**Project kick-off: powered hip and knee exoskeleton**

Our rehabilitation engineering laboratory teaches students to build and control walking aids, and works with volunteers who have lost movement in their legs. They need a worn exoskeleton that powers both hips and both knees, so that a wearer on crutches can walk slowly, sit, stand and climb steps. We build five a year in the laboratory's own workshop, on ordinary machines, and buy in what it can't make.

**Wearer**
- 1.55 to 1.75 m tall, up to 70 kg. Hip to knee 380 to 425 mm, knee to ankle 385 to 425 mm, hips 330 to 350 mm wide; all set by hand between sessions.
- Wears ordinary shoes. Nothing under the heel may be thicker than 10 mm.
- The limp leg weighs on the hip like 4.5 kg at the sole. The toe may not hang more than 5 degrees below square.

**Joints**
- Hip from 10 degrees back to 80 forward; knee from straight to 80.
- Each hip and knee: 59 N m rated and 36 degrees a second in mid-stride, at 34 degrees of flexion.
- 100 N m for 3 s, from straight to 60 degrees.
- If the supply fails, a bent joint must hold and not drop the wearer.

**Whole frame**
- 10.5 kg without the backpack.
- No wider than 650 mm over everything, for doorways.
- Dry indoor use; half an hour of slow level walking without a cooling stop.

**Neighbours**
- The backpack is a separate project. It supplies 24 V and 600 W rated, through four driver outputs on two-pin XT30 leads and one 20-way ribbon, and plugs in behind the pelvis.
- Lumbar shell and thigh cuffs are fitted to each wearer by the orthotics shop.

**Cost**
- Aim for 9,000 euros a set in parts and workshop time, without the backpack.

---

**What the joints must carry**

A straight leg held out level loads the hip with 4.5 kg × 9.81 × 0.93 m = 41 N m at the longest setting. The frame's own leg adds about 16. The hardest work is stepping up and rising with crutches, for which the brief asks 100 N m over seconds. I size the structure for 118 N m.

**One strut outside each leg**

Struts on both sides of the leg would load the shin evenly, but the inner ones would meet between the knees and add mass. I use one strut outside. Upright struts on hip posts 460 mm apart, with each foot 60 mm inboard, would put the heels 340 mm apart. Each leg therefore leans in 6 degrees, which brings them to about 160.

**Turning a small motor into a strong joint that holds**

A 24 V, 150 W motor gives 0.177 N m. Mounted on the joint's axis, motor, gearhead and encoder are 147 mm long. With the hip joints 444 mm apart that makes 738 mm, over the 650 allowed. It would also need a costly last reduction, and only a brake would hold it. A ball screw beside the joint is slim and efficient, but runs back under load, so it too would hang on a brake alone.

I choose a Tr16 x 4 sliding screw between lever plates, driven through a 15:1 planetary gearhead. Its lead angle is 5.2 degrees, so it locks above a friction of 0.088; greased bronze has 0.10 to 0.15. It wastes over half the power, but with enough friction it holds by itself, and it is cut on a lathe. All four drives are alike, which also serves the cost.

**The triangle at each joint**

Each lever is bolted 39 mm from the pivot and reaches 62 mm to its trunnion. The moment arm is 62 mm straight, 48 at 34 degrees, 34 at 60 and 16 at 90.

- Rated: 59 N m / 0.048 m = 1,230 N. At 46% screw efficiency that takes 1.7 N m on the screw and 0.14 on the motor.
- Speed: 36 degrees a second is 30 mm/s, or 451 rpm; the motor turns at 6,770 of its 6,940 rpm.
- Peak: 118 N m at 60 degrees is 3,450 N and 13 A. The driver's limit rises with flexion to 15.7 A, or 4,100 N.

At 90 degrees the screw passes 16 mm from the pivot, so the tongue has a 20.6 mm slot to let it in. The hip drive stands behind the joint with its motor up; the knee drive hangs in front with its motor down.

**Keeping thrust out of the gearhead**

A gearhead this size bears only about 150 N endwise. The spindle therefore floats on the keyed shaft, and a double-row 3001 bearing in the motor block takes the thrust. Coupling and screw are cross-pinned with 5 mm spring pins, good for 17.5 kN each. The C45 screw is bored 9 mm for lightness, which leaves 40 mm² of core: 4,100 / 40 = 102 MPa. The CuSn12 nut has about 550 mm² of flank, so 2.2 MPa at the rated force. Acetal blocks carry the trunnions: 4,100 N on two journals of 20 x 4.2 mm is 24 MPa of bearing pressure, with an estimated 46 MPa at their roots, for seconds.

**Struts that change length**

Each strut is a tube sliding in a tube, clamped by a quick-release cam. A guide screw's pilot in a closed groove keys it and stops it at full length. The thigh's inner tube, 19.9 mm outside and 13 inside, has a section modulus of 633 mm³, so 118 N m gives about 190 MPa. The sliding tubes are 7075, with slits and grooves on the side, away from the fore-and-aft bending. A second pin hole adds 20 mm to the shank.

**The shin's push is off to one side**

The cuff's collar is 138.5 mm below the knee, so 118 N m is a push of 852 N. It acts 83 mm beside the strut and twists the collar with 71 N m. That is too much to leave to a clamp, so a 4 mm key takes it into the tube. A rolled 7075 band carries the push; the printed PA12 shell covers it and holds the strap.

**A foot inside an ordinary shoe**

Powered ankles would add mass at the worst place. Mine are passive: two sprung balls centre the shoe, and a stop screw holds the toe up. At the end of the swing a horn on the stirrup meets the ankle body. Wearer and frame on the end of the sole plate make 82 kg × 9.81 × 0.098 m = 79 N m, or 4,560 N at 17.3 mm from the pivot. The body is 40 mm wide, which gives the horn a land of 5.4 x 4 mm and 210 MPa. A 34 mm body would leave 2.4 mm, nearer the pivot, and 530 MPa; 7075 yields at about 500. A 4 mm stirrup of hardened 420 stainless steps in under the ankle bone and runs on as a sole plate. With the insert above it, the heel rises 8 mm.

**A hoop that adjusts without play**

Round telescoping tubes behind the pelvis would turn in each other when one hip pushes against the other. I use a 30 mm square box in a 40 x 35 mm one, set by an M8 screw and locked by a steel gib. The pelvic tubes are 25 x 3 mm 6061, pinned and pinched at both ends.

**Making five sets a year**

No piece justifies a mould. Knuckles, posts, sleeves, collars and blocks are milled; strut tubes are cut to length and drilled in jigs, and pelvic tubes are bent; screws, nuts and couplings are turned. Lever plates are laser-cut, then milled to fit their seats; stirrups and cuff bands are laser-cut and formed. Cuffs, inserts and the junction box are laser-sintered in PA12. Motors, bearings, cams, pins and standard fasteners are bought.

**Leads**

The leads run up the inner side of the struts and cross each joint near its axis. A loop on the thigh gives slack for length. They enter each pelvic tube by two round 10 mm holes, since a long slot would weaken a tube that is twisted at each step. They end at a junction box behind the rear member, where the backpack plugs in.

**Assembly and service**

Drives, hinges, ankles and hoop halves are built on the bench. The halves slide together and the gib goes in. Hips plug into the posts, knees and shanks slide on, and the guide screws go in with the cams open. The cuffs are screwed on next. Each drive is laid between its levers and bolted; leads go last. Two lever bolts free a drive, once its encoder is unplugged, its cable tie is cut and its motor leads are unsoldered. The screws are open, and need plain lithium grease without MoS2 or PTFE. The need for a guard against caught fingers and clothes is missed. Each guard must lie outside the levers, since the tongue's slot leaves the screw only 2.3 mm a side, and must close the gap between them at every angle. Its shape has to be worked out, as the pivot screw's head, seen from the side, comes within 10 mm of the lead screw's axis at 90 degrees and the leads pass beside it; the nut's heat has to be tested with it on. Sliding tubes stay dry.

**Check against the brief**

- Leg lengths: met; 350 to 430 mm and 380 to 430 mm. Above 410 mm the shank's spring pin must first be driven out and into the second hole.
- Hip width: met; about 320 to 370 mm between the lugs, with leads taking a few millimetres a side.
- Heel: met, 8 mm. Toe: met, 3 degrees.
- 70 kg wearer: to be tested, above all at the ankle's stop. Dry indoor use: met; lead screws and connectors aren't sealed.
- Motion: met; 15 back to 90 forward at the hip, and from 1 past straight to just over 90 at the knee. The controller stays a degree short of each stop, so with a stop at 0 the knee would miss straight by 1 degree.
- 59 N m and 36 degrees a second at 34 degrees: met, for 14 s of travel a minute at a friction of 0.10 and 9 s at 0.15, which the nut's heat sets. Rated torque falls to 20 N m at 90 degrees; speed falls to 28 degrees a second when straight.
- 100 N m to 60 degrees: met with a freshly greased screw, but not shown at a friction of 0.15. The driver's limit is set by the friction measured before each session and after greasing. At 13 A a freshly greased screw gives 118, but at a friction of 0.15 that falls to about 93. There the limit at 60 degrees is 14 A, and 93 × 14 / 13 = 100. That leaves nothing for friction in the trunnions. Above 0.15 the screw is greased before use; a lower threshold has to be worked out from the torque measured at the joint. At 90 degrees only 67 is left at best, so rising needs the crutches.
- Limp leg: met for 3 s at a time. At 80 degrees the longest leg asks about 56 N m; the drive gives 92 freshly greased, or about 72 at a friction of 0.15, as the limit never passes 15.7 A. Longer holding rests on the screw's lock until the brake is added.
- Holding without power: missed. The friction margin is thin and untested; brushes, gearhead and a shorted motor help. Each motor must get a spring-applied brake that holds without the screw's friction; it adds mass, length and cost, and needs a supply from the backpack. Its torque and its place beside the encoder have to be worked out.
- Half an hour's walking: to be tested. The nut sheds about 10 W, and level walking should make 6 to 7.
- Width: met; 550 mm over the motors at the widest setting, and about 580 with the ribbons.
- Supply: met for motors and encoders; four XT30 sockets and a 20-way header take its leads, and 4 × 4.7 A × 24 V = 451 W rated. Peaks of seconds go higher. The brakes' feed isn't among the leads in the brief, and has to be agreed with the backpack project.
- Mass: missed. The pieces add up to about 12 kg, and the brakes and guards will add to that; the drives are nearly half. I see no cheap cure: will the laboratory take a heavier frame, or pay for lighter drives?
- Cost: not costed. The plain screws, like drives and absence of moulds serve it, but parts prices and workshop hours have to be added up against the 9,000 euros.

Weak spots, still open:
- At 118 N m, small spots of the rear members and the lever pockets' corners yield and bed in. The members' walls and the pockets' corner radii have to grow. Repeated peaks on a bench must then show that no cracks start there, at 118 × 14 / 13 = 127 N m, which a limit of 14 A gives if the friction falls back to 0.10 during a session.
- The thigh collar's ear takes a slight set once; it has to be reshaped so that the cam can't bend it for good.
- The end of the thigh tube's slit yields locally above about 20 N m of twist. The shin's push makes 71 in the shank; how much of that reaches the slit has to be worked out, and the tube strengthened there to suit.
- Joints have no encoder of their own and must be homed off the wearer; the laboratory has to agree to that, or each joint needs one.
- The frame has no seats for lumbar shell or thigh cuffs; they must clamp to its tubes, at places to be settled with the orthotics shop.

The model that follows has neither the brakes nor the screw guards yet. These, the weak spots, the bench test and the other open tests hold up its release.

design.py (build123d, millimetres) builds the pieces and their assembly, and ends with product, the parts list, where each made piece names the folder of its shop programs. Its other words: bodies: what moves as one, the first standing still; joins: how the copies of a body hold; joints: a tree, each at 0 in the pose drawn; stops: copies that meet at the end of a range; loops: pins that close a linkage; couples: gears, screws, belts and cables; followers: pushed along until they touch; springs: their two ends; cables: drawn only; order: each copy with the way it comes from, and how far; show: about six seconds of the product at work; yearly: how many are made in a year; spec: the ratings, loads, sizes and flows of such a product; drives: what moves each axis; tools: tool points with their payload; balances: it walks, flies, swims or balances. Part 1 of 4:

FILE: design.py
"""Powered hip and knee exoskeleton: four like joints, each worked by a gearmotor and a lead screw between lever plates."""
import math
from collections import defaultdict

from build123d import *


# ---- Skeleton: x is the wearer's forward, y his left
HALF_SPAN = 230  # middle of the pelvis to a hip post
LEG_CANT = 6  # each leg leans in about its pelvic tube, which sets the heels 160 apart
THIGH, SHANK = 380, 390  # pivot to pivot, as set
PELVIS_LEAN = 5
POSE = {"right": {"hip": 36, "knee": 48, "ankle": 7}, "left": {"hip": -4, "knee": 26, "ankle": 24}}  # flexion
HIP_RANGE, KNEE_RANGE, ANKLE_RANGE = (-15, 90), (-1, 90), (-3, 25)  # the ankle as its stop screw is set for a limp foot; backed out 5 mm, that gives -25
THIGH_RANGE, SHANK_RANGE, WIDTH_RANGE = (-30, 50), (-10, 20), (-20, 30)  # each between two stops
LEAD_IN = 0.5

# ---- Lever plates
LEVER, LEVER_AT = 62, 39  # bolt to trunnion; pivot to bolt
LEVER_W, LEVER_T = 35, 5
TAB_W, TAB_SHOULDER, TAB_R, TAB_PLAY = 20, 11, 3, 0.02  # a fitted tab: its flanks, fillets and shoulders all bear
LEVER_BOLT_HOLE, LEVER_LEAD_IN = 8.1, 0.4  # reamed; the lead-in is on the underside
TRUNNION_BORE, TRUNNION_D, TRUNNION_L = 14, 13.7, 5.2  # the trunnion's nose only fills the plate's hole
SWIVEL_BORE, SWIVEL_DEPTH, SWIVEL_PLAY, SWIVEL_ROOT_R = 20, 4.2, 0.1, 3  # behind it a thicker journal carries the screw's force, in a counterbore; its round root is sunk in the block's side
SWIVEL_D, SWIVEL_EDGE = SWIVEL_BORE - SWIVEL_PLAY, 0.3

# ---- Knuckles
KNUCKLE_X, KNUCKLE_Y = 30, 54
KNUCKLE_FROM, KNUCKLE_TO = LEVER_AT - LEVER_W / 2, LEVER_AT + LEVER_W / 2
LEVER_Y = KNUCKLE_Y / 2 - LEVER_T  # floor of the lever's pocket
FORK_W, FORK_GAP, FORK_ROOT, FORK_LEAD_IN = 50, 36, 15.4, 1  # the root stops the tongue both ways
DOWEL_D, DOWEL_L, DOWEL_HOLE_L, DOWEL_Y, DOWEL_PLAY = 4, 12, 7, 14.25, 0.02  # two dowels clock the hip's fork in its post
TONGUE_W, TONGUE_CORNER_R, TONGUE_LAND = 33.6, 1, 9  # the land lies flat on the fork's root at the end of extension
SCREW_SLOT_W, SCREW_SLOT_ROOT = 20.6, 17  # lets the lead screw in at 90 degrees
PIVOT_D, BUSH_OD, BUSH_L, BUSH_FLANGE, BUSH_T = 8, 10, 7.5, 15, 1  # ISO 7379 shoulder screw in ISO 3547 bushes
RELIEF_W, RELIEF_H, RELIEF_AT, RELIEF_DEPTH, RELIEF_R = 32, 21, 36.5, 24, 6  # lightening pocket between the levers
SPIGOT_L, THIGH_SPIGOT_L, SPIGOT_PLAY = 25, 30, 0.1
SPIGOT_ROOT_R = 2  # the mouth of each tube and post is chamfered to clear it
PIN_D, THIGH_PIN_L, SHANK_PIN_L = 4, 26, 28
SCREW_AT, SHANK_PIN_AT = 17, 9  # from the tube's end
THIGH_PIN_AT = SCREW_AT
CLEAR = {3: 3.4, 4: 4.5, 5: 5.5, 6: 6.6}
PITCH = {3: 0.5, 4: 0.7, 5: 0.8, 6: 1, 8: 1.25}
NECK_D, NECK_L = 4.6, 1.3  # relief of a turned M6 thread

# ---- Gearmotor: gearhead face at z = 0, shaft toward +z
GEAR_D, GEAR_L, GEAR_RATIO = 42, 54, 15
GEAR_PILOT_D, GEAR_PILOT_L, GEAR_PCD, GEAR_THREAD_L = 28, 2, 35, 10
SHAFT_D, SHAFT_L, KEY_W, KEY_TOP = 12, 17.5, 4, 7.5  # DIN 6885 key
MOTOR_RING_L, MOTOR_D, MOTOR_L, END_RING_L = 3, 40, 69, 2
TAG_W, TAG_T, TAG_L, TAG_AT = 2.8, 0.5, 5, 18
TERMINAL, TERMINAL_OFF, TERMINAL_BARREL_D, TERMINAL_REACH = (4.4, 2.6, 6.5), 0.5, 3.4, 6  # flag receptacle
ENCODER_W, ENCODER_REACH, ENCODER_L, ENCODER_BASE, ENCODER_SEAM = 30, 26, 19, 4, 0.5
MOTOR_FROM = -GEAR_L - MOTOR_RING_L
MOTOR_TO = MOTOR_FROM - MOTOR_L
TAIL = MOTOR_TO - END_RING_L
ROTOR_SHAFT_D, ROTOR_D, CARRIER_Z = 6, 32, -22
GEAR_HOLES = [(sx * GEAR_PCD / 2 / math.sqrt(2), sy * GEAR_PCD / 2 / math.sqrt(2)) for sx, sy in ((1, 1), (-1, 1), (-1, -1), (1, -1))]

# ---- Motor block and what turns in it, from the gearhead face
BLOCK_X, BLOCK_Y, BLOCK_EDGE = 48, 43.6, 1
MOTOR_BLOCK_L, MOTOR_TRUNNION = 36, 12
GEAR_WASHER = (4.3, 12, 1)  # ISO 7093: 11 MPa on the block at the peak force
BEARING_ID, BEARING_OD, BEARING_W, BEARING_RING, BEARING_AT = 12, 28, 12, 17.1, 20  # a double-row 3001 takes the screw's thrust both ways
LIP_D, RING_SHOULDER_D, RING_SHOULDER_L = 22, 16.5, 1
HUB_D, HUB_FROM, HUB_DEPTH, SPINDLE_TO = 20, 3, 15, 47
JOURNAL_PRESS, SPACER_OD, SPACER_NIP = 0.01, 27.8, 0.04
COUPLING_D, COUPLING_BORE, COUPLING_TO = 20, 11, 61
COUPLING_FROM = BEARING_AT + BEARING_W
STUB_D, STUB_L = 10.96, 13
COUPLING_PINS_AT, COUPLING_PIN_D, COUPLING_PIN_L = (41, 54), 5, 24  # right through sleeve and stub; each bears 17.5 kN in double shear

# ---- Lead screw and nut: Tr16 x 4, DIN 103
SCREW_D, LEAD, THREAD_L, FLANK = 16, 4, 140, 15
SCREW_PITCH_D, SCREW_CORE, NUT_BORE, NUT_ROOT, BACKLASH = 14, 11.5, 12, 16.5, 0.2
SCREW_END_CHAMFER, NUT_CHAMFER, CENTRE_D = 1, 1.5, 9.8
SCREW_BORE, SCREW_BORE_L = 9, 106  # lightens the free end
NUT_BLOCK_FROM, NUT_BLOCK_TO, NUT_CAP_T = -11, 24, 7  # from the trunnion
NUT_D, NUT_FROM, NUT_TO, NUT_EDGE, NUT_PLAY = 19, -16, 12, 0.3, 0.1  # the bronze nut, from its flange's seat; block and cap shut it in
NUT_FLANGE_W, NUT_FLANGE_T, NUT_FLANGE_R, NUT_POCKET_L = 23, 3, 4, 15  # its square flange lies at the bottom of a pocket, which takes the screw's torque
NUT_AT, NUT_CAP_SPIGOT_L = NUT_BLOCK_TO - NUT_POCKET_L, NUT_POCKET_L - NUT_FLANGE_T
NUT_CAP_BORE, NUT_CAP_ROOM = 17, 0.5  # clear of the screw and of the nut's end; the gap holds grease
NUT_RELIEF, NUT_RELIEF_X, NUT_RELIEF_L = (22, 8), 18, 30  # two lightening pockets under the cap
NUT_BOLTS = [(sx * 18, sy * 15.5) for sx, sy in ((1, 1), (-1, 1), (-1, -1), (1, -1))]

# ---- Struts
THIGH_OD, THIGH_ID, SHANK_OD, SHANK_ID = 25, 20, 28, 22
INNER_WALL, SLIDE_PLAY, CLAMP_PLAY = 3.5, 0.1, 0.05
THIGH_INNER_D, SHANK_INNER_D = THIGH_ID - SLIDE_PLAY, SHANK_ID - SLIDE_PLAY
THIGH_INNER_ID, SHANK_INNER_ID = THIGH_ID - 2 * INNER_WALL, SHANK_ID - 2 * INNER_WALL
THIGH_SOCKET_L, THIGH_OUTER_L, THIGH_INNER_L = 61, 176, 175  # each outer tube runs right through its collar
THIGH_SIDE_SCREW, THIGH_FRONT_SCREW = 45, 53  # from the socket's top
SIDE_SCREW_HOLE, JACK_SCREW_L = 5.1, 6  # the front screw only presses on the inner tube, whose front and back stay whole
SHANK_OUTER_L, SHANK_SOCKET_L = 100, 76
SHANK_PIN, SHANK_SCREW = 55, 56  # from the socket's bottom
SHANK_STEP = 20  # pinned by its second hole, the inner tube makes the shank this much longer: 380 to 430 in all, with 45 always inside the outer tube
SLIT_W, TUBE_SLIT_L, SLIT_END_D = 2, 42, 6  # an outer tube's slit lies on the leg's side, beside its collar's, and runs on past the collar
GUIDE_D, GUIDE_PLAY, GUIDE_AT, GROOVE_DEPTH = 5, 0.1, 10, 2.2  # a screw's pilot in a closed groove keys each inner tube and stops it at full length
GUIDE_L, GUIDE_THREAD_L, GUIDE_SINK_D, GUIDE_LAND = 16, 10, 10, 0.2
THIGH_GUIDE_HOLE_D, SHANK_GUIDE_HOLE_D = 5.5, 6  # in the slit, which closes without nipping the pilot; the keyed shank's closes from one side
COLLAR_L, THIGH_COLLAR_D, SHANK_COLLAR_D = 36, 30, 32
THIGH_LUG_W, SHANK_LUG_W, COLLAR_SLIT_X, COLLAR_CORNER = 28, 30, 7.5, 1
COLLAR_BOLT_OFF, COLLAR_LUG_OFF = 7.5, 14  # beyond the inner tube
COLLAR_KEY, COLLAR_KEY_L, COLLAR_KEY_EDGE = 4, 32, 0.2  # a square DIN 6885 A key takes the cuff's twist from the shank's collar into its tube
COLLAR_KEY_ANGLE, KEYSEAT_DEPTH, KEYWAY_PLAY, KEYWAY_ROOM = 33, 1.8, 0.02, 0.2  # behind the tube's slit, under the lug; tight in the tube's seat (P9), and sliding in the collar's keyway
KEYSEAT_FLOOR = SHANK_OD / 2 - KEYSEAT_DEPTH
KEYWAY_W, KEYWAY_TO = COLLAR_KEY + KEYWAY_PLAY, KEYSEAT_FLOOR + COLLAR_KEY + KEYWAY_ROOM
CAM_R, CAM_W, CAM_PIN_D, CAM_LEVER_L, SADDLE_T, CAM_STUD_L = 8, 12, 9, 57, 2.5, 52
THUMB_NUT_D, THUMB_NUT_L = 13, 9

# ---- Ankle: pivot at the origin
ANKLE_W, ANKLE_T, ANKLE_TOP, ANKLE_WAIST, ANKLE_NOSE, ANKLE_NOSE_W, ANKLE_NOSE_R = 40, 20, 38, -1, -12, 20, 7  # the width gives the stirrup's horn 5.4 mm of the slot's roof to bear on
ANKLE_SLOT_W, ANKLE_ROOF, ANKLE_LEAD_IN = 4.3, 11.2, 0.8
CHANNEL_X, CHANNEL_D, CHANNEL_FLOOR, ADJUSTER_L, ADJUSTER_THREAD_L = 11, 6.8, -4, 6, 16
ANKLE_TAP_L, ANKLE_DRILL_L, MARK_Z, MARK_D = 14, 18, 16, 2.5
BALL_D, SPRING_OD, SPRING_WIRE, SPRING_FREE, SPRING_COILS = 6, 6.4, 0.9, 27.5, 13  # 18 N with the foot square, 35 N at the end of the swing
STOP_PIN_D, STOP_PIN_L = 4, 20  # the rear adjuster's pin runs inside its spring and holds a limp foot up, at the angle to which it is set
ANKLE_HEAD_D, ANKLE_HEAD_T, ANKLE_PIN_D, ANKLE_PIN_PLAY, DRIVER_SLOT = 15, 2.5, 8, 0.04, (1.5, 1.2)
ANKLE_SEAT = 2  # the screw's journal runs this far into the inner cheek, so that both cheeks bear on it
ADAPTER_D, ADAPTER_FROM, ADAPTER_TO, ADAPTER_BEVEL, ADAPTER_BORE = 35, 31, 42, 4, 11
KEY_HOLE_D = 5  # a 4 mm key or driver reaches each adjuster once the ankle is drawn out of its socket
SHANK_INNER_L = SHANK + SHANK_RANGE[0] - KNUCKLE_TO - ADAPTER_TO - 2 * SPIGOT_L
STIRRUP_T, STIRRUP_W, STIRRUP_BOSS, STIRRUP_BEND, STIRRUP_NECK = 4, 23, 7, 7.5, -14
CRANK, CRANK_ANGLE, CRANK_Z = 25, 45, -21  # the stirrup steps in under the ankle bone, to lie against the heel
STIRRUP_HEEL_W, STIRRUP_BLEND = 32, 15  # and widens there, toward its sole plate
HORN_ROOT, HORN_FROM, HORN_TO = 16, 18, 23
SOLE_Z, INSERT_T, INSERT_PLAY = -72, 4, 0.3  # top of the insert, and its thickness over the stirrup
TOE_T, TAPER_X = 2, (95, 140)  # the insert thins toward the ball of the foot, where it bends with the shoe
FOOT_OFF = 60  # ankle to the foot's centre line, from which the four lists below are measured
SOLE_PLATE = [(STIRRUP_HEEL_W / 2, -11, 15), (98, -5, 4), (98, 5, 4), (16, 18, 40), (-54, 5, 4), (-54, -5, 4), (-STIRRUP_HEEL_W / 2, -7, 18)]  # the stirrup's foot runs from heel to ball, and carries the ankle's moment
FOOT_SCREWS = [(-48, 0), (89, 0)]
INSERT_POCKETS, INSERT_SKIN, INSERT_POCKET_R = [[(24, -31), (95, -40), (95, -9), (24, -15)], [(30, 20), (95, 9), (95, 35), (60, 29), (30, 28)]], 3, 3  # underneath, beside the sole plate
INSERT_OUTLINE = [(-62, 0), (-52, -24), (-20, -33), (30, -35), (90, -44), (135, -42), (172, -20), (188, 12), (170, 38), (120, 46), (60, 33), (10, 32), (-25, 32), (-52, 23)]  # right foot
HEEL_CUP_H, HEEL_CUP_WALL, HEEL_CUP_R, HEEL_CUP_X = 22, 2.5, 32, -29

# ---- Calf cuff: from the knee pivot
CUFF_TOP, CUFF_H, CUFF_WALL = -90, 82, 2.5
CUFF_TOP_R, CUFF_BOTTOM_R, CUFF_TOP_X, CUFF_BOTTOM_X = 64, 57, -3, -5
CUFF_SIDE = 27  # the strut's axis to the shell
BAND_R, BAND_T, BAND_H, BAND_SEAT, BAND_ARC = 53, 5, 56, 30, (-106, 48)
BAND_WINDOWS, BAND_WINDOW_D = (-24, 20), 22  # degrees from the front
CUFF_SCREWS, CUFF_THREAD_L, CUFF_DRILL_L = [(-95, -12), (-95, 12), (-85, 0)], 8.5, 10  # degrees and z on the band; all lie on one side of the collar's slit
CUFF_SINK_D, CUFF_ACCESS_D, CUFF_LUG_PLAY = 11.2, 7, 0.5  # ISO 10642 M5, reached through the far side of the shell
SHELL_SCREWS, SHELL_BOSS_D, SHELL_GRIP, SHELL_SPOT_D = [(-90, -23.5), (-90, 23.5), (0, 8), (41, 0)], 12, 9.2, 9  # degrees and z on the band
CUFF_OPENING = (112, 212)  # degrees from the front toward the inner side
CUFF_CORNER = 14
CUFF_PLUG_ANGLE, CUFF_PLUG_Z, CUFF_LAND = 230, CUFF_TOP - 2, 1  # a flat for the ribbon's plug
PAD_T, PAD_H, PAD_ARC = 5, 54, (-75, 47)
STRAP_W, STRAP_T, STRAP_Z, STRAP_LAP, STRAP_RIVET = 38, 1.5, -119, 24, 13  # lap and rivets: degrees past the cuff's edge
RIVET_PITCH = 18
LOOP_WIRE, LOOP_W, LOOP_ANGLE, LOOP_SPAN = 3, 11, 203, 10

# ---- Pelvic hoop: from the hip axis
POST_D, POST_H, POST_BORE_L = 35, 41, 36
LUG_OFF, LUG_X, LUG_H, LUG_REACH, LUG_R, LUG_BLEND = 36, 30, 35, 59, 6, 8
LUG_BOLTS, LUG_SEAT, LUG_COUNTERBORE = [(side * 8.5, 52.5) for side in (-1, 1)], 8, 9  # they pinch the slit lug on the tube
HOOP_PIN_D, SLEEVE_PIN_PITCH = 6, 24  # one pin through the lug and two through the sleeve keep the tube from turning
HOOP_D, HOOP_WALL, HOOP_PLAY, HOOP_BEND, HOOP_BACK, HOOP_END = 25, 3, 0.2, 60, 245, 60
SPOT_AT, SPOT_R, SPOT_DEPTH = 165, 8, 0.6  # a mark above and below; each is only a shallow dish, since a hole there would crack the tube
LEAD_HOLES, LEAD_HOLE_D, EDGING_T, EDGING_LIP = (-86, -116), 10, 0.7, 2  # the encoders' and the motors' leads enter on the inner side, by a round hole each, as the lifted leg twists the tube
HOOP_Z = KNUCKLE_TO + POST_H / 2
SLEEVE_D, SLEEVE_L, SLEEVE_EAR, SLEEVE_EAR_TOP, PINCH_X, PINCH_PITCH, MOUNT_PITCH = 32, 70, 33, 9, -24, 24, 52
SLEEVE_BLEND = 6.5
SEAM_AT, SEAM_W, SEAM_DEPTH, SEAM_ARC, SEAM_RUN_OUT = 12, 1, 0.5, (-45, 100), 10  # the ring near each sleeve's inner end
BEAM_X, BEAM_Z, BEAM_CORNER = -270, 45, 1
INNER_BEAM, INNER_BEAM_WALL, INNER_BEAM_Y = 30, 2, (-150, 39)
OUTER_BEAM, OUTER_BEAM_DEPTH, OUTER_BEAM_WALL, OUTER_BEAM_Y = 35, 40, 2.3, (-40, 150)
OUTER_FRONT = INNER_BEAM / 2 + OUTER_BEAM_WALL  # the inner member lies hard against the outer one's front wall
OUTER_REAR = OUTER_FRONT - OUTER_BEAM_DEPTH
GIB_L, GIB_H, GIB_T, GIB_R, GIB_NUT_T = 42, 30, 2, 2, 3  # a steel gib presses it there, so that the torque between the hips finds no play
GIB_Y = OUTER_BEAM_Y[0] + GIB_L / 2
GIB_SCREWS, GIB_SCREW_L = [(y, side * 11) for y in (-34, -4) for side in (-1, 1)], 6  # y and z, by the inner member's corners
MOUNT_X, MOUNT_SEAT, MOUNT_COUNTERBORE = 3.5, -7, 11
LOCK_Y, LOCK_PITCH, LOCK_SCREW_L = -28, 16, 6
UNDER_HOLES, SPARE_HOLE_Y = [(-5, -121), (-5, -105)], 0  # empty holes under the inner member and in the outer one's front
WIDTH_PIN_L, WIDTH_PIN_Z, WIDTH_PIN_SUNK = 35, -7, 0.2  # a pin through the inner member's tip stands out behind, and meets the gib nut at the full width
WIDTH_PIN_Y = GIB_Y + (GIB_L + PIN_D) / 2 + WIDTH_RANGE[1]
SLEEVE_Y = HOOP_END + SLEEVE_L / 2
BARREL_D, BARREL_Y, BARREL_BORE = 25, (-177, -HOOP_END - SLEEVE_L), 8.2
KNOB_D, KNOB_T, KNOB_DISH_D, KNOB_DISH, ROD_Y = 26, 8, 20, 0.5, (-191, 119)
RIGHT_BAR_W, LEFT_BAR_W, BAR_UNDERSIDE, WINDOW_R = 25, 30, 4.5, 5  # backing bars in the rear member, against its top and its back
BAR_WALL, BAR_END_WALL, BAR_ROOM, BAR_SCREW_UP = 14, 5, 1, 5  # each has a cross wall, screwed to the member's back just over its floor, which keeps the section square
BAR_WASHER, BAR_THREAD_L = (5.3, 15, 1.2), 11  # ISO 7093; it laps the edge of the member's floor
RIGHT_WINDOW, LEFT_WINDOW = (-SLEEVE_Y, 16, 36), (102, 14, 24)  # y, width, length
WIDTH_NUT_AT, BOX_THREAD_L = 76, 10
WIDTH_NUT_THREAD = (WIDTH_NUT_AT, WIDTH_NUT_AT + BAR_WALL)
THRUST_WALLS = [(BARREL_Y[1], BARREL_Y[1] + BAR_END_WALL), (-HOOP_END - BAR_WALL, -HOOP_END)]

# ---- Junction box, where the backpack plugs in: x along the rear member, z rearward
BOX_Y, BOX_RISE = 85, 23.5
BOARD_L, BOARD_W, BOARD_T, BOARD_R, BOARD_Z = 124, 40, 1.6, 2, 9
BOARD_HOLES, BOARD_HOLE_D = [(sx * 57, sy * 15) for sx in (-1, 1) for sy in (-1, 1)], 3.2
BOX_WALL, BOX_GAP, BOX_FLOOR, BOSS_D, PILOT_D, LID_ROOM, LID_T = 2.5, 0.5, 3, 7.5, 2.3, 3, 2
BOX_SCREWS = [(5, -15.5), (-17, -15.5)]
BOARD_POSTS, BOARD_POST_D = [(-40, 9.5), (-18, 9.5), (-34, -4), (12, 0), (38, 0)], 5  # bear the push on the plugs
ENCODER_SOCKETS, ENCODER_SOCKET = [(x, y) for y in (14, 5) for x in (-18, -40)], (17.5, 6.4, 7.6)  # JST XA, six ways, latching
MOTOR_COLUMNS, MOTOR_ROW, MOTOR_SOCKET = (45, 32, 19, 6), 11, (10.2, 5.2, 10)  # XT30
MOTOR_PIN_PITCH, MOTOR_PIN_HOLE = 5, 1.8
TRUNK_AT, TRUNK_SOCKET = (-29, -12), (33, 9, 9)  # IDC, twenty ways
PLUG_L, RIBBON_PLUG, CLIP = 8, (20, 9, 16), (20, 12, 10)
GROMMET_BORE = 17.4
CLIP_AT, RIBBON_PLUG_AT = 24, 42  # along the inner lever plates
COLLAR_CLIP, BEAM_CLIP_X, BEAM_CLIP_Y = (-4.5, 9), -4, {1: -16, -1: 8}  # on the thigh collar's lug; on the outer member, for the right and the left leads
TIE_W, TIE_T, TIE_EYE_R, TIE_EYE_AT, TIE_HEAD, TIE_Z = 3.6, 1.2, 2.5, 22.6, (4, 6, 5.5), -112  # holds a motor's cores; z from its trunnion
TIE_ANGLE = {"hip": 120, "knee": 90}  # where the cores lie, from the swivel's x toward the inner side

MIN = (Align.CENTER, Align.CENTER, Align.MIN)
MAX = (Align.CENTER, Align.CENTER, Align.MAX)


def sin(degrees):
    return math.sin(math.radians(degrees))


def cos(degrees):
    return math.cos(math.radians(degrees))


def tan(degrees):
    return math.tan(math.radians(degrees))


def rounded(corners):
    """A face from corners (x, y) or (x, y, radius)."""
    face = Face(Wire.make_polygon([c[:2] for c in corners]))
    for x, y, radius in (c for c in corners if len(c) == 3):
        face = face.fillet_2d(radius, [face.vertices().sort_by_distance((x, y, 0))[0]])
    return face if face.normal_at().Z > 0 else -face


def turned(profile):
    """The half section (radius, z) of a round piece about z."""
    return Plane.XZ * rounded(profile)


def rod(d, start, end):
    """A round tool from one point to another: a drilled hole."""
    way = Vector(end) - Vector(start)
    return Solid.make_cylinder(d / 2, way.length, Plane(start, z_dir=way))


def across(d, z, axis, reach=30):
    """A hole at height z: right through along "x" or "y", or from the middle outward along "-x" or "+y"."""
    out = Vector(reach, 0, 0) if "x" in axis else Vector(0, reach, 0)
    return rod(d, Vector(0, 0, z) - out * ("+" not in axis), Vector(0, 0, z) + out * ("-" not in axis))


def flare(gap, z, size):
    """The lead-in of a slot that opens downward at height z, in y and z."""
    return Plane.YZ * rounded([(-gap / 2 - size, z), (gap / 2 + size, z), (gap / 2, z + size), (-gap / 2, z + size)])


def mouth(d, at, inward, size=LEAD_IN):
    """The lead-in chamfer of a bore."""
    return Solid.make_cone(d / 2 + size, d / 2 - size, 2 * size, Plane(at, z_dir=inward))


# ======== Hip and knee joints ========
def lever_outline():
    """From the bolt; the trunnion lies toward -x."""
    half, tab, shoulder = LEVER_W / 2 - TAB_PLAY, TAB_W / 2 - TAB_PLAY, -TAB_SHOULDER - TAB_PLAY
    with BuildSketch() as outline:
        add(rounded([(0, tab), (shoulder, tab, TAB_R), (shoulder, half, TAB_R), (-LEVER, half), (-LEVER, -half), (shoulder, -half, TAB_R), (shoulder, -tab, TAB_R), (0, -tab)]))
        Circle(tab)
        with Locations((-LEVER, 0)):
            Circle(half)
    return outline.sketch


def make_lever_plate():
    with BuildPart() as plate:
        extrude(lever_outline(), LEVER_T)
        chamfer(plate.edges().group_by(Axis.Z)[0], LEVER_LEAD_IN)
        Hole(LEVER_BOLT_HOLE / 2)
        with Locations((-LEVER, 0)):
            Hole(TRUNNION_BORE / 2)
            Cylinder(SWIVEL_BORE / 2, SWIVEL_DEPTH, align=MIN, mode=Mode.SUBTRACT)
        add(mouth(SWIVEL_BORE, (-LEVER, 0, 0), (0, 0, 1), SWIVEL_EDGE), mode=Mode.SUBTRACT)
    return plate.part


def lever_pocket(closed_below):
    """Seat of a lever's tab and shoulders in a knuckle's side, in x and z."""
    out, top, tab = -KNUCKLE_X, KNUCKLE_TO + TAB_W, TAB_W / 2
    low = (-TAB_SHOULDER, KNUCKLE_FROM, TAB_R) if closed_below else (-TAB_SHOULDER, KNUCKLE_FROM - TAB_W)
    with BuildSketch() as pocket:
        add(rounded([(0, LEVER_AT + tab), (-TAB_SHOULDER, LEVER_AT + tab, TAB_R), (-TAB_SHOULDER, top), (out, top), (out, low[1]), low, (-TAB_SHOULDER, LEVER_AT - tab, TAB_R), (0, LEVER_AT - tab)]))
        with Locations((0, LEVER_AT)):
            Circle(tab)
    return pocket.sketch


def spigot(bore, length):
    radius, start, end = (bore - SPIGOT_PLAY) / 2, KNUCKLE_TO, KNUCKLE_TO + length
    foot = radius + SPIGOT_ROOT_R + LEAD_IN
    return turned([(0, start - LEAD_IN), (foot, start - LEAD_IN), (foot, start), (radius, start, SPIGOT_ROOT_R), (radius, end - 2 * LEAD_IN), (radius - 2 * LEAD_IN, end), (0, end)])


def fork_outline():
    half = KNUCKLE_X / 2
    with BuildSketch() as outline:
        add(rounded([(-half, 0), (half, 0), (half, KNUCKLE_FROM), (-half, KNUCKLE_FROM)]))
        Circle(half)
    return outline.sketch


def tongue_outline():
    half = KNUCKLE_X / 2
    with BuildSketch() as outline:
        add(rounded([(0, -half), (0, 0), (half, 0), (half, KNUCKLE_FROM), (-half, KNUCKLE_FROM), (-half, -FORK_ROOT, TONGUE_CORNER_R), (TONGUE_LAND - half, -FORK_ROOT)]))
        Circle(half)
    return outline.sketch


def knuckle(outline, width, gap, root, pivot_bore, tube_bore, spigot_l, screw, closed_below):
    """Pivot along y at the origin, spigot toward +z, levers toward -x."""
    pocket = lever_pocket(closed_below)
    with BuildPart() as piece:
        with Locations((0, 0, KNUCKLE_FROM)):
            Box(KNUCKLE_X, KNUCKLE_Y, LEVER_W, align=MIN)
        extrude(Plane.XZ * outline, width / 2, both=True)
        with Locations((0, 0, root)):
            Box(2 * KNUCKLE_X, gap, 2 * KNUCKLE_X, align=MAX, mode=Mode.SUBTRACT)
        for side in (-1, 1):
            extrude(Plane.XZ.offset(-side * LEVER_Y) * pocket, LEVER_T, dir=(0, side, 0), mode=Mode.SUBTRACT)
        with BuildSketch(Plane.YZ.offset(-KNUCKLE_X / 2)):
            with Locations((0, RELIEF_AT)):
                RectangleRounded(RELIEF_W, RELIEF_H, RELIEF_R)
        extrude(amount=RELIEF_DEPTH, mode=Mode.SUBTRACT)
        revolve(spigot(tube_bore, spigot_l), Axis.Z)
        add([across(pivot_bore, 0, "y"), across(LEVER_BOLT_HOLE, LEVER_AT, "y")], mode=Mode.SUBTRACT)
        add([mouth(pivot_bore, (0, side * width / 2, 0), (0, -side, 0)) for side in (-1, 1)], mode=Mode.SUBTRACT)
        add(across(screw, KNUCKLE_TO + SCREW_AT, "x"), mode=Mode.SUBTRACT)
    return piece.part


def plain_fork(extension):
    # Its root slopes, so that the tongue's land lies flat on it at the end of the joint's extension
    with BuildPart() as fork:
        add(knuckle(fork_outline(), FORK_W, FORK_GAP, FORK_ROOT, PIVOT_D, SHANK_ID, SPIGOT_L, 6, True))
        extrude(flare(FORK_GAP, -KNUCKLE_X / 2, FORK_LEAD_IN), KNUCKLE_X, both=True, mode=Mode.SUBTRACT)
        with Locations(Rot(0, -extension, 0) * Pos(0, 0, FORK_ROOT)):
            Box(2 * KNUCKLE_X, FORK_GAP, KNUCKLE_X / 2, align=MAX, mode=Mode.SUBTRACT)
    return fork.part


def make_knee_fork():
    with BuildPart() as fork:
        add(plain_fork(KNEE_RANGE[0]))
        add(across(PIN_D, KNUCKLE_TO + SHANK_PIN_AT, "y"), mode=Mode.SUBTRACT)
    return fork.part


def make_hip_fork():
    with BuildPart() as fork:
        add(plain_fork(HIP_RANGE[0]))
        with Locations(*[(0, side * DOWEL_Y, KNUCKLE_TO) for side in (-1, 1)]):
            Cylinder(DOWEL_D / 2, DOWEL_HOLE_L, align=MAX, mode=Mode.SUBTRACT)
    return fork.part


def make_tongue_knuckle():
    with BuildPart() as tongue:
        add(knuckle(tongue_outline(), TONGUE_W, SCREW_SLOT_W, SCREW_SLOT_ROOT, BUSH_OD, THIGH_ID, THIGH_SPIGOT_L, 5, False))
        add(across(PIN_D, KNUCKLE_TO + THIGH_PIN_AT, "y"), mode=Mode.SUBTRACT)
    return tongue.part


# ======== Drives ========
def block_outline():
    x, y, e = BLOCK_X / 2, BLOCK_Y / 2, BLOCK_EDGE
    return rounded([(x, y, e), (-x, y, e), (-x, -y, e), (x, -y, e)])


def trunnion_block(start, end, z):
    """Both stubs lie on an axis along y at height z."""
    face, journal, nose, c = BLOCK_Y / 2, SWIVEL_D / 2, TRUNNION_D / 2, SWIVEL_EDGE
    step, tip = face + SWIVEL_DEPTH, face + TRUNNION_L
    stub, axis = [(journal, step - c), (journal - c, step), (nose, step), (nose, tip - c), (nose - c, tip), (0, tip)], Axis((0, 0, z), (0, 1, 0))
    with BuildPart() as block:
        extrude(Pos(0, 0, start) * block_outline(), end - start)
        with BuildSketch(Plane.XY.offset(z)):
            with Locations((journal + SWIVEL_ROOT_R, -face), (journal + SWIVEL_ROOT_R, face)):
                Circle(SWIVEL_ROOT_R)
        revolve(axis=axis, mode=Mode.SUBTRACT)
        revolve(Pos(0, 0, z) * rounded(stub + [(r, -y) for r, y in reversed(stub)]), axis)
    return block.part


def make_motor_block():
    """The gearhead's face bears on z = 0."""
    with BuildPart() as block:
        add(trunnion_block(0, MOTOR_BLOCK_L, MOTOR_TRUNNION))
        Cylinder(BEARING_OD / 2, BEARING_AT + BEARING_W, align=MIN, mode=Mode.SUBTRACT)
        add(mouth(BEARING_OD, (0, 0, 0), (0, 0, 1)), mode=Mode.SUBTRACT)
        Hole(LIP_D / 2)
        with Locations(*GEAR_HOLES):
            Hole(CLEAR[4] / 2)
    return block.part


def make_thrust_spindle():
    # Floats on the gearhead's keyed shaft, so that the thrust goes through the ball bearing and not the gearhead
    hub, shoulder, journal, stub, bore = HUB_D / 2, RING_SHOULDER_D / 2, (BEARING_ID + JOURNAL_PRESS) / 2, STUB_D / 2, SHAFT_D / 2
    hub_to, journal_to, c = BEARING_AT - RING_SHOULDER_L, COUPLING_FROM - LEAD_IN, LEAD_IN
    with BuildPart() as spindle:
        revolve(turned([(0, HUB_FROM + HUB_DEPTH), (bore, HUB_FROM + HUB_DEPTH), (bore, HUB_FROM + c), (bore + c, HUB_FROM), (hub, HUB_FROM), (hub, hub_to), (shoulder, hub_to),
                        (shoulder, BEARING_AT), (journal, BEARING_AT), (journal, journal_to - c), (journal - c, journal_to), (stub, journal_to), (stub, SPINDLE_TO - c), (stub - c, SPINDLE_TO), (0, SPINDLE_TO)]), Axis.Z)
        with BuildSketch(Plane.YZ):
            with Locations((0, HUB_FROM)):
                SlotOverall(2 * HUB_DEPTH, KEY_W, rotation=90)
        extrude(amount=HUB_D, mode=Mode.SUBTRACT)
        add(across(COUPLING_PIN_D, COUPLING_PINS_AT[0], "x"), mode=Mode.SUBTRACT)
    return spindle.part


def make_bearing_spacer():
    # Faced to suit its bearing and block, so that the gearhead's screws nip the outer ring against the lip
    with BuildPart() as spacer:
        with Locations((0, 0, GEAR_PILOT_L)):
            Cylinder(SPACER_OD / 2, BEARING_AT + SPACER_NIP - GEAR_PILOT_L, align=MIN)
        chamfer(spacer.edges().filter_by(GeomType.CIRCLE), LEAD_IN)
        Hole(LIP_D / 2)
    return spacer.part


def make_coupling():
    r, nose, bore, c = COUPLING_D / 2, RING_SHOULDER_D / 2, COUPLING_BORE / 2, LEAD_IN
    with BuildPart() as sleeve:
        revolve(turned([(bore + c, COUPLING_FROM), (nose, COUPLING_FROM), (nose, COUPLING_FROM + RING_SHOULDER_L), (r, COUPLING_FROM + RING_SHOULDER_L), (r, COUPLING_TO - c),
                        (r - c, COUPLING_TO), (bore + c, COUPLING_TO), (bore, COUPLING_TO - c), (bore, COUPLING_FROM + c)]), Axis.Z)
        add([across(COUPLING_PIN_D, z, "x") for z in COUPLING_PINS_AT], mode=Mode.SUBTRACT)
    return sleeve.part


def thread_groove(root_d, open_d, width):
    """One right-hand turn of a trapezoidal groove, `width` wide at the pitch diameter, that starts on +x at z = 0."""
    root, opening = [(d / 2, width / 2 + math.copysign(abs(d - SCREW_PITCH_D) / 2 * tan(FLANK), way)) for d, way in ((root_d, -1), (open_d, 1))]
    section = turned([(root[0], -root[1]), (opening[0], -opening[1]), opening, root])
    return Solid.sweep(section, Wire([Edge.make_helix(LEAD, LEAD, SCREW_PITCH_D / 2)]), is_frenet=True)


def make_lead_screw():
    """Shoulder at z = 0, thread toward +z."""
    r, stub, bore, floor, c = SCREW_D / 2, STUB_D / 2, SCREW_BORE / 2, THREAD_L - SCREW_BORE_L, SCREW_END_CHAMFER
    groove = thread_groove(SCREW_CORE, SCREW_D + 1, LEAD / 2)
    with BuildPart() as screw:
        revolve(turned([(0, -STUB_L), (stub - LEAD_IN, -STUB_L), (stub, LEAD_IN - STUB_L), (stub, 0), (r - c, 0), (r, c), (r, THREAD_L - c), (r - c, THREAD_L),
                        (CENTRE_D / 2, THREAD_L), (bore, THREAD_L - (CENTRE_D / 2 - bore) / tan(30)), (bore, floor), (0, floor - bore / tan(70))]), Axis.Z)
        add(across(COUPLING_PIN_D, COUPLING_PINS_AT[1] - COUPLING_TO, "x"), mode=Mode.SUBTRACT)
        for turn in range(-1, THREAD_L // LEAD + 1):
            add(Pos(0, 0, turn * LEAD) * groove, mode=Mode.SUBTRACT, clean=False)
    return screw.part


def nut_flange_outline(play=0):
    with BuildSketch() as outline:
        RectangleRounded(NUT_FLANGE_W + play, NUT_FLANGE_W + play, NUT_FLANGE_R + play / 2)
    return outline.sketch


def make_nut_block():
    """Trunnion at the origin."""
    with BuildPart() as block:
        add(trunnion_block(NUT_BLOCK_FROM, NUT_BLOCK_TO, 0))
        Hole((NUT_D + NUT_PLAY) / 2)
        extrude(Pos(0, 0, NUT_AT) * nut_flange_outline(NUT_PLAY), NUT_POCKET_L, mode=Mode.SUBTRACT)
        chamfer(block.faces().sort_by(Axis.Z)[-1].inner_wires()[0].edges(), LEAD_IN)
        add(mouth(NUT_D + NUT_PLAY, (0, 0, NUT_AT), (0, 0, -1)), mode=Mode.SUBTRACT)
        with BuildSketch(Plane.XY.offset(NUT_BLOCK_TO)):
            with GridLocations(2 * NUT_RELIEF_X, 0, 2, 1):
                SlotOverall(*NUT_RELIEF, rotation=90)
        extrude(amount=-NUT_RELIEF_L, mode=Mode.SUBTRACT)
        with Locations(*NUT_BOLTS):
            Hole(CLEAR[5] / 2)
    return block.part


def make_lead_nut():
    """The flange seats on z = 0."""
    # Runs in plain lithium grease; one with MoS2 or PTFE would keep the screw from locking itself
    groove = thread_groove(NUT_ROOT, NUT_BORE - 1, LEAD / 2 + BACKLASH)
    with BuildPart() as nut:
        with Locations((0, 0, NUT_FROM)):
            Cylinder(NUT_D / 2, NUT_TO - NUT_FROM, align=MIN)
        chamfer(nut.edges().filter_by(GeomType.CIRCLE), NUT_EDGE)
        extrude(nut_flange_outline(), NUT_FLANGE_T)
        Hole(NUT_BORE / 2)
        add([mouth(NUT_BORE, (0, 0, z), (0, 0, inward), NUT_CHAMFER) for z, inward in ((NUT_FROM, 1), (NUT_TO, -1))], mode=Mode.SUBTRACT)
        for turn in range(NUT_FROM // LEAD - 1, NUT_TO // LEAD + 2):
            add(Pos(0, 0, turn * LEAD) * groove, mode=Mode.SUBTRACT, clean=False)
    return nut.part


def make_nut_cap():
    """Lies on the block at z = 0; its spigot holds the nut's flange down in the pocket."""
    with BuildPart() as cap:
        extrude(block_outline(), NUT_CAP_T)
        extrude(nut_flange_outline(), -NUT_CAP_SPIGOT_L)
        Hole(NUT_CAP_BORE / 2)
        with Locations((0, 0, -NUT_POCKET_L)):
            Cylinder((NUT_D + NUT_CAP_ROOM) / 2, NUT_TO + NUT_CAP_ROOM, align=MIN, mode=Mode.SUBTRACT)
        with Locations(*NUT_BOLTS):
            Hole(CLEAR[5] / 2)
    return cap.part


def make_gearhead():
    r, ring, bore = GEAR_D / 2, GEAR_D / 2 - 3, SHAFT_D / 2 + 0.02
    with BuildPart() as case:
        revolve(turned([(bore, GEAR_PILOT_L), (GEAR_PILOT_D / 2 - LEAD_IN, GEAR_PILOT_L), (GEAR_PILOT_D / 2 - 0.02, GEAR_PILOT_L - LEAD_IN), (GEAR_PILOT_D / 2 - 0.02, 0), (r - LEAD_IN, 0),
                        (r, -LEAD_IN), (r, -GEAR_L), (ring, -GEAR_L), (ring, CARRIER_Z + 6.1), (bore, CARRIER_Z + 6.1)]), Axis.Z)
        with Locations(*GEAR_HOLES):
            Hole(2, GEAR_THREAD_L)
    return case.part

def make_gearhead_shaft():
    # Output shaft with its key, carrier and planets
    with BuildPart() as shaft:
        revolve(turned([(0, SHAFT_L), (SHAFT_D / 2 - LEAD_IN, SHAFT_L), (SHAFT_D / 2 - 0.01, SHAFT_L - LEAD_IN), (SHAFT_D / 2 - 0.01, CARRIER_Z + 6), (16, CARRIER_Z + 6), (16, CARRIER_Z), (0, CARRIER_Z)]), Axis.Z)
        with BuildSketch(Plane.YZ):
            with Locations((0, (SHAFT_L + HUB_FROM) / 2)):
                SlotOverall(12, KEY_W - 0.02, rotation=90)
        extrude(amount=KEY_TOP)
        with Locations((0, 0, CARRIER_Z)):
            with PolarLocations(11.5, 3):
                Cylinder(6.3, GEAR_L + CARRIER_Z - 0.1, align=MAX)
    return shaft.part


def make_motor_ring():
    with BuildPart() as ring:
        with Locations((0, 0, MOTOR_FROM)):
            Cylinder(GEAR_D / 2, MOTOR_RING_L, align=MIN)
        Hole(ROTOR_SHAFT_D / 2 + 0.02)
    return ring.part


def make_motor_housing():
    with BuildPart() as housing:
        with Locations((0, 0, MOTOR_TO)):
            Cylinder(MOTOR_D / 2, MOTOR_L, align=MIN)
        with Locations((0, 0, MOTOR_TO + 3)):
            Cylinder(ROTOR_D / 2 + 0.5, MOTOR_L - 6, align=MIN, mode=Mode.SUBTRACT)
        Hole(ROTOR_SHAFT_D / 2 + 0.02)
    return housing.part


def make_motor_end_ring():
    """The brush cover with its two tags."""
    with BuildPart() as ring:
        with Locations((0, 0, TAIL)):
            Cylinder(MOTOR_D / 2, END_RING_L, align=MIN)
            with GridLocations(0, 2 * TAG_AT, 1, 2):
                Box(TAG_W, TAG_T, TAG_L, align=MAX)
        Hole(ROTOR_SHAFT_D / 2 + 0.02)
    return ring.part


TERMINAL_AXIS = TERMINAL[2] - TERMINAL_BARREL_D / 2


def make_motor_terminal():
    """The tag enters at z = 0; the core leaves toward +x."""
    with BuildPart() as flag:
        Box(*TERMINAL, align=MIN)
        add(rod(TERMINAL_BARREL_D, (0, 0, TERMINAL_AXIS), (TERMINAL_REACH, 0, TERMINAL_AXIS)))
        Box(TAG_W - 0.02, TAG_T - 0.02, TAG_L - TERMINAL_OFF, align=MIN, mode=Mode.SUBTRACT)
    return flag.part


def make_motor_rotor():
    # Sun pinion, winding, commutator and code disc on one shaft
    s, winding = ROTOR_SHAFT_D / 2, ROTOR_D / 2
    with BuildPart() as rotor:
        revolve(turned([(0, CARRIER_Z - 0.1), (5, CARRIER_Z - 0.1), (5, -GEAR_L + 0.1), (s, -GEAR_L + 0.1), (s, MOTOR_FROM - 3.1), (winding, MOTOR_FROM - 3.1), (winding, MOTOR_TO + 16), (6, MOTOR_TO + 16),
                        (6, MOTOR_TO + 3.1), (s, MOTOR_TO + 3.1), (s, TAIL - 8), (11, TAIL - 8), (11, TAIL - 9), (0, TAIL - 9)]), Axis.Z)
    return rotor.part


def encoder_outline(inset=0):
    half, reach = ENCODER_W / 2 - inset, ENCODER_REACH - inset
    with BuildSketch() as outline:
        add(rounded([(0, -half), (reach, -half, 2), (reach, half, 2), (0, half)]))
        Circle(half)
    return outline.sketch


def make_encoder():
    """Base and cover, with their seam; the ribbon leaves toward +x."""
    with BuildPart() as encoder:
        extrude(Pos(0, 0, TAIL) * encoder_outline(), -ENCODER_L)
        chamfer(encoder.edges().group_by(Axis.Z)[0], 0.8)
        extrude(Pos(0, 0, TAIL - ENCODER_BASE) * (encoder_outline(-1) - encoder_outline(ENCODER_SEAM)), -ENCODER_SEAM, mode=Mode.SUBTRACT)
        with Locations((0, 0, TAIL)):
            Cylinder(12.5, 12, align=MAX, mode=Mode.SUBTRACT)
    return encoder.part


# ======== Struts ========
GUIDE_FROM_END = COLLAR_L / 2 + GUIDE_AT


def tube(od, bore, length, holes, guide_hole=None):
    """From its spigot's root at z = 0; holes are (diameter, z, axis). The inner tube enters at the far end, where the slit runs through the guide screw's hole on +y."""
    with BuildPart() as piece:
        Cylinder(od / 2, length, align=MIN)
        Hole(bore / 2)
        add([mouth(bore, (0, 0, 0), (0, 0, 1), SPIGOT_ROOT_R), mouth(bore, (0, 0, length), (0, 0, -1)), *[across(*hole) for hole in holes]], mode=Mode.SUBTRACT)
        if guide_hole:
            with Locations((0, od / 2, length - TUBE_SLIT_L)):
                Box(SLIT_W, od, TUBE_SLIT_L, align=MIN, mode=Mode.SUBTRACT)
                Cylinder(SLIT_END_D / 2, od, rotation=(90, 0, 0), mode=Mode.SUBTRACT)
            add(across(guide_hole, length - GUIDE_FROM_END, "+y"), mode=Mode.SUBTRACT)
    return piece.part


def inner_tube(od, bore, length, holes, groove):
    """From its socket's end; the groove is on +y, where the drives don't stress it, and is given by the centres of its ends."""
    with BuildPart() as piece:
        Cylinder(od / 2, length, align=MIN)
        chamfer(piece.edges().filter_by(GeomType.CIRCLE), LEAD_IN)
        Hole(bore / 2)
        add([across(*hole) for hole in holes], mode=Mode.SUBTRACT)
        with BuildSketch(Plane.XZ.offset(-od / 2)):
            with Locations((0, sum(groove) / 2)):
                SlotCenterToCenter(groove[1] - groove[0], GUIDE_D, rotation=90)
        extrude(amount=GROOVE_DEPTH, mode=Mode.SUBTRACT)
    return piece.part


def guide_groove(at, travel):
    """The guide screw stands `at` as set, and meets the groove's end at full length."""
    return at + travel[0] - 1, at + travel[1]


# Holes of 5 are tapped M5.
THIGH_SOCKET_HOLES = [(PIN_D, THIGH_PIN_AT, "y"), (CLEAR[5], SCREW_AT, "x"), (SIDE_SCREW_HOLE, THIGH_SIDE_SCREW, "y"), (5, THIGH_FRONT_SCREW, "-x")]
THIGH_INNER_HOLES = [(5, THIGH_SIDE_SCREW - THIGH_SPIGOT_L, "y")]
THIGH_OUTER_HOLES = [(PIN_D, THIGH_PIN_AT, "y"), (CLEAR[5], SCREW_AT, "x")]
SHANK_OUTER_HOLES = [(PIN_D, SHANK_PIN_AT, "y"), (CLEAR[6], SCREW_AT, "x")]
SHANK_INNER_HOLES = [(PIN_D, SHANK_PIN - SPIGOT_L - longer, "y") for longer in (0, SHANK_STEP)]
SHANK_SOCKET_HOLES = [(CLEAR[5], SCREW_AT, "x"), (PIN_D, SHANK_PIN, "y"), (5, SHANK_SCREW, "+x")]
THIGH_GROOVE = guide_groove(THIGH - 2 * KNUCKLE_TO - THIGH_SPIGOT_L - THIGH_OUTER_L + GUIDE_FROM_END, THIGH_RANGE)
SHANK_GROOVE = guide_groove(SHANK - KNUCKLE_TO - ADAPTER_TO - SPIGOT_L - SHANK_OUTER_L + GUIDE_FROM_END, SHANK_RANGE)


def make_thigh_socket():
    return tube(THIGH_OD, THIGH_ID, THIGH_SOCKET_L, THIGH_SOCKET_HOLES)


def make_thigh_inner_tube():
    return inner_tube(THIGH_INNER_D, THIGH_INNER_ID, THIGH_INNER_L, THIGH_INNER_HOLES, THIGH_GROOVE)


def make_thigh_outer_tube():
    return tube(THIGH_OD, THIGH_ID, THIGH_OUTER_L, THIGH_OUTER_HOLES, THIGH_GUIDE_HOLE_D)


def keyed_tube(inward):
    # Right and left differ only in the side of the slit on which the key's seat lies
    with BuildPart() as piece:
        add(tube(SHANK_OD, SHANK_ID, SHANK_OUTER_L, SHANK_OUTER_HOLES, SHANK_GUIDE_HOLE_D))
        with BuildSketch(Plane.XZ.rotated((0, 0, -COLLAR_KEY_ANGLE)).offset(-KEYSEAT_FLOOR)):
            with Locations((0, SHANK_OUTER_L - COLLAR_L / 2)):
                SlotOverall(COLLAR_KEY_L, COLLAR_KEY, rotation=90)
        extrude(amount=-COLLAR_KEY, mode=Mode.SUBTRACT)
        if inward < 0:
            mirror(about=Plane.YZ, mode=Mode.REPLACE)
    return piece.part


def make_shank_outer_tube():
    return keyed_tube(1)


def make_left_shank_outer_tube():
    return keyed_tube(-1)


def make_shank_inner_tube():
    return inner_tube(SHANK_INNER_D, SHANK_INNER_ID, SHANK_INNER_L, SHANK_INNER_HOLES, SHANK_GROOVE)


def make_shank_socket():
    return tube(SHANK_OD, SHANK_ID, SHANK_SOCKET_L, SHANK_SOCKET_HOLES)


THIGH_COLLAR_Z, SHANK_COLLAR_Z = KNUCKLE_TO + THIGH_OUTER_L - COLLAR_L / 2, COLLAR_L / 2 - KNUCKLE_TO - SHANK_OUTER_L  # from the knee
THIGH_COLLAR_FACE, SHANK_COLLAR_FACE = THIGH_ID / 2 + COLLAR_LUG_OFF, SHANK_ID / 2 + COLLAR_LUG_OFF
THIGH_GUIDES, SHANK_GUIDES = [-GUIDE_AT], [-GUIDE_AT, GUIDE_AT]  # the shank's collar is turned over for the left leg, and then uses its other hole
BAND_CENTRE = Vector(CUFF_BOTTOM_X, BAND_SEAT + BAND_R, 0)  # from the shank's collar


def band_point(angle, z, grow=0):
    """On the outside of the cuff's band, from the shank's collar."""
    return BAND_CENTRE + Vector(cos(angle), sin(angle), 0) * (BAND_R + grow) + Vector(0, 0, z)


def collar_outline(od, inner, lug_w):
    half, face = lug_w / 2, inner / 2 + COLLAR_LUG_OFF
    with BuildSketch() as outline:
        add(rounded([(-half, 0), (half, 0), (half, face, COLLAR_CORNER), (-half, face, COLLAR_CORNER)]))
        Circle(od / 2)
        fillet([v for v in outline.vertices() if abs(abs(v.X) - half) < 0.01 and 0 < v.Y < inner / 2], LUG_BLEND)
    return outline.sketch


def thigh_collar_outline():
    return collar_outline(THIGH_COLLAR_D, THIGH_ID, THIGH_LUG_W)


def shank_collar_outline():
    # The lug rises to a hollow seat for the cuff's band; its ear falls away, and stays free to clamp
    half, foot = SHANK_LUG_W / 2, SHANK_COLLAR_FACE - COLLAR_CORNER
    rise = BAND_CENTRE.Y - math.sqrt(BAND_R ** 2 - (COLLAR_SLIT_X - BAND_CENTRE.X) ** 2) - SHANK_COLLAR_FACE
    top = SHANK_COLLAR_FACE + 2 * rise
    with BuildSketch() as outline:
        add(collar_outline(SHANK_COLLAR_D, SHANK_ID, SHANK_LUG_W))
        add(rounded([(-half, foot), (half, foot), (half, SHANK_COLLAR_FACE), (2 * COLLAR_SLIT_X - half, top), (-half, top)]))
        with Locations(BAND_CENTRE):
            Circle(BAND_R, mode=Mode.SUBTRACT)
    return outline.sketch


def collar(outline, outer, inner, guides):
    """Squeezes the outer tube's slit end on the inner tube. It slides on the tube until the guide screw's pilot has found its hole; the lug points to +y, and the slit parts an ear from it."""
    bore, bolt, face = outer + CLAMP_PLAY, inner / 2 + COLLAR_BOLT_OFF, inner / 2 + COLLAR_LUG_OFF
    with BuildPart() as piece:
        extrude(outline, COLLAR_L / 2, both=True)
        Hole(bore / 2)
        add([mouth(bore, (0, 0, side * COLLAR_L / 2), (0, 0, -side)) for side in (-1, 1)], mode=Mode.SUBTRACT)
        with Locations((COLLAR_SLIT_X, face, 0)):
            Box(SLIT_W, 2 * face, COLLAR_L, mode=Mode.SUBTRACT)
        add(rod(CLEAR[5], (-outer, bolt, 0), (outer, bolt, 0)), mode=Mode.SUBTRACT)
        with Locations(*[Plane((0, face, z), z_dir=(0, 1, 0)) for z in guides]):
            CounterSinkHole(3, GUIDE_SINK_D / 2, face, 90)  # M6
    return piece.part


def make_thigh_collar():
    return collar(thigh_collar_outline(), THIGH_OD, THIGH_ID, THIGH_GUIDES)


def make_shank_collar():
    with BuildPart() as piece:
        add(collar(shank_collar_outline(), SHANK_OD, SHANK_ID, SHANK_GUIDES))
        with Locations(Rot(0, 0, COLLAR_KEY_ANGLE)):
            Box(KEYWAY_W, KEYWAY_TO, COLLAR_L, align=(Align.CENTER, Align.MIN, Align.CENTER), mode=Mode.SUBTRACT)
        add([rod(GUIDE_SINK_D, (0, SHANK_COLLAR_FACE, z), (0, BAND_CENTRE.Y, z)) for z in SHANK_GUIDES], mode=Mode.SUBTRACT)
        for angle, z in CUFF_SCREWS:
            add([rod(d, band_point(angle, z, -BAND_T), band_point(angle, z, depth)) for d, depth in ((5, CUFF_THREAD_L), (5 - PITCH[5], CUFF_DRILL_L))], mode=Mode.SUBTRACT)
    return piece.part


def make_collar_key():
    """Lies along x, on its seat's floor at z = 0."""
    with BuildPart() as key:
        with BuildSketch():
            SlotOverall(COLLAR_KEY_L, COLLAR_KEY)
        extrude(amount=COLLAR_KEY)
        chamfer(key.edges().filter_by(Plane.XY), COLLAR_KEY_EDGE)
    return key.part


GUIDE_HEAD_T = GUIDE_SINK_D / 2 - 3


def make_guide_screw():
    # Countersunk in the collar's lug at z = 0; its pilot passes the outer tube's hole into the groove
    head, neck, pilot, c = GUIDE_SINK_D / 2 - GUIDE_LAND, NECK_D / 2, (GUIDE_D - GUIDE_PLAY) / 2, GUIDE_LAND
    with BuildPart() as screw:
        revolve(turned([(0, 0), (head, 0), (head, -c), (3, -GUIDE_HEAD_T), (neck, -GUIDE_HEAD_T), (neck, -GUIDE_HEAD_T - NECK_L), (3, -GUIDE_HEAD_T - NECK_L), (3, 3 - pilot - GUIDE_THREAD_L),
                        (pilot, -GUIDE_THREAD_L), (pilot, c - GUIDE_L), (pilot - c, -GUIDE_L), (0, -GUIDE_L)]), Axis.Z)
        Box(2 * GUIDE_SINK_D, *DRIVER_SLOT, align=MAX, mode=Mode.SUBTRACT)
    return screw.part


def make_cam_lever():
    """Barrel along y at the origin, stud toward -z, handle toward +x."""
    with BuildPart() as lever:
        with BuildSketch(Plane.XZ):
            Circle(CAM_R)
            with BuildLine():
                Spline((0, CAM_R), (10, 5.5), (22, 4), (40, 2.5), (CAM_LEVER_L - 2, -0.5))
                ThreePointArc((CAM_LEVER_L - 2, -0.5), (CAM_LEVER_L, -3), (CAM_LEVER_L - 3, -4.5))
                Spline((CAM_LEVER_L - 3, -4.5), (40, -1.5), (22, 0), (12, -2.5), (3, -7))
                Line((3, -7), (0, CAM_R))
            make_face()
            Circle(CAM_PIN_D / 2 + 0.05, mode=Mode.SUBTRACT)
            Polygon((7, -2), (12, 1.5), (7, 3.5), align=None, mode=Mode.SUBTRACT)
        extrude(amount=CAM_W / 2, both=True)
        with Locations((-2, 0, 0)):
            Box(2 * CAM_R, 5.4, 3 * CAM_R, mode=Mode.SUBTRACT)
    return lever.part


def make_cam_stud():
    with BuildPart() as stud:
        Cylinder(2.5, CAM_STUD_L, align=MAX)
        chamfer(stud.edges().sort_by(Axis.Z)[0], LEAD_IN)
        Cylinder(CAM_PIN_D / 2, CAM_W, rotation=(90, 0, 0))
    return stud.part


def make_cam_saddle():
    with BuildPart() as saddle:
        with Locations((0, 0, -CAM_R)):
            Cylinder(THUMB_NUT_D / 2, SADDLE_T, align=MAX)
        Hole(2.6)
    return saddle.part


def make_thumb_nut():
    with BuildPart() as nut:
        Cylinder(THUMB_NUT_D / 2, THUMB_NUT_L, align=MIN)
        chamfer(nut.edges().filter_by(GeomType.CIRCLE), LEAD_IN)
        with PolarLocations(THUMB_NUT_D / 2 + 0.2, 16):
            Hole(0.6)
        Hole(2.5)
    return nut.part


# ======== Ankles ========
def ankle_outline():
    half, nose = ANKLE_W / 2, ANKLE_NOSE_W / 2
    return rounded([(half, ANKLE_TOP), (-half, ANKLE_TOP), (-half, ANKLE_WAIST, ANKLE_NOSE_R), (-nose, ANKLE_NOSE, ANKLE_NOSE_R), (nose, ANKLE_NOSE, ANKLE_NOSE_R), (half, ANKLE_WAIST, ANKLE_NOSE_R)])


def drilled(d, x, top, floor):
    """A blind hole down z that ends in the drill's point."""
    return Pos(x, 0, 0) * Solid.revolve(turned([(0, top), (d / 2, top), (d / 2, floor), (0, floor - d / 2 / tan(70))]), 360, Axis.Z)


ANKLE_SEAT_FLOOR = ANKLE_SLOT_W / 2 + ANKLE_SEAT


def make_ankle_body():
    """The screw's head is on -y."""
    face = -ANKLE_T / 2
    with BuildPart() as body:
        extrude(Plane.XZ * ankle_outline(), ANKLE_T / 2, both=True)
        with Locations((0, 0, ANKLE_ROOF)):
            Box(2 * ANKLE_W, ANKLE_SLOT_W, ANKLE_W, align=MAX, mode=Mode.SUBTRACT)
        extrude(flare(ANKLE_SLOT_W, ANKLE_NOSE, ANKLE_LEAD_IN), ANKLE_W, both=True, mode=Mode.SUBTRACT)
        add([rod(ANKLE_HEAD_D + 0.2, (0, face, 0), (0, face + ANKLE_HEAD_T, 0)), rod(ANKLE_PIN_D, (0, face, 0), (0, ANKLE_SEAT_FLOOR, 0)), across(6, 0, "y")], mode=Mode.SUBTRACT)
        add(across(MARK_D, MARK_Z, "y"), mode=Mode.SUBTRACT)
        for x in (-CHANNEL_X, CHANNEL_X):
            add([drilled(CHANNEL_D, x, ANKLE_TOP, CHANNEL_FLOOR), rod(8, (x, 0, ANKLE_TOP), (x, 0, ANKLE_TOP - ADJUSTER_THREAD_L))], mode=Mode.SUBTRACT)
        add([drilled(5, 0, ANKLE_TOP, ANKLE_TOP - ANKLE_DRILL_L + 1), rod(6, (0, 0, ANKLE_TOP), (0, 0, ANKLE_TOP - ANKLE_TAP_L))], mode=Mode.SUBTRACT)
    return body.part
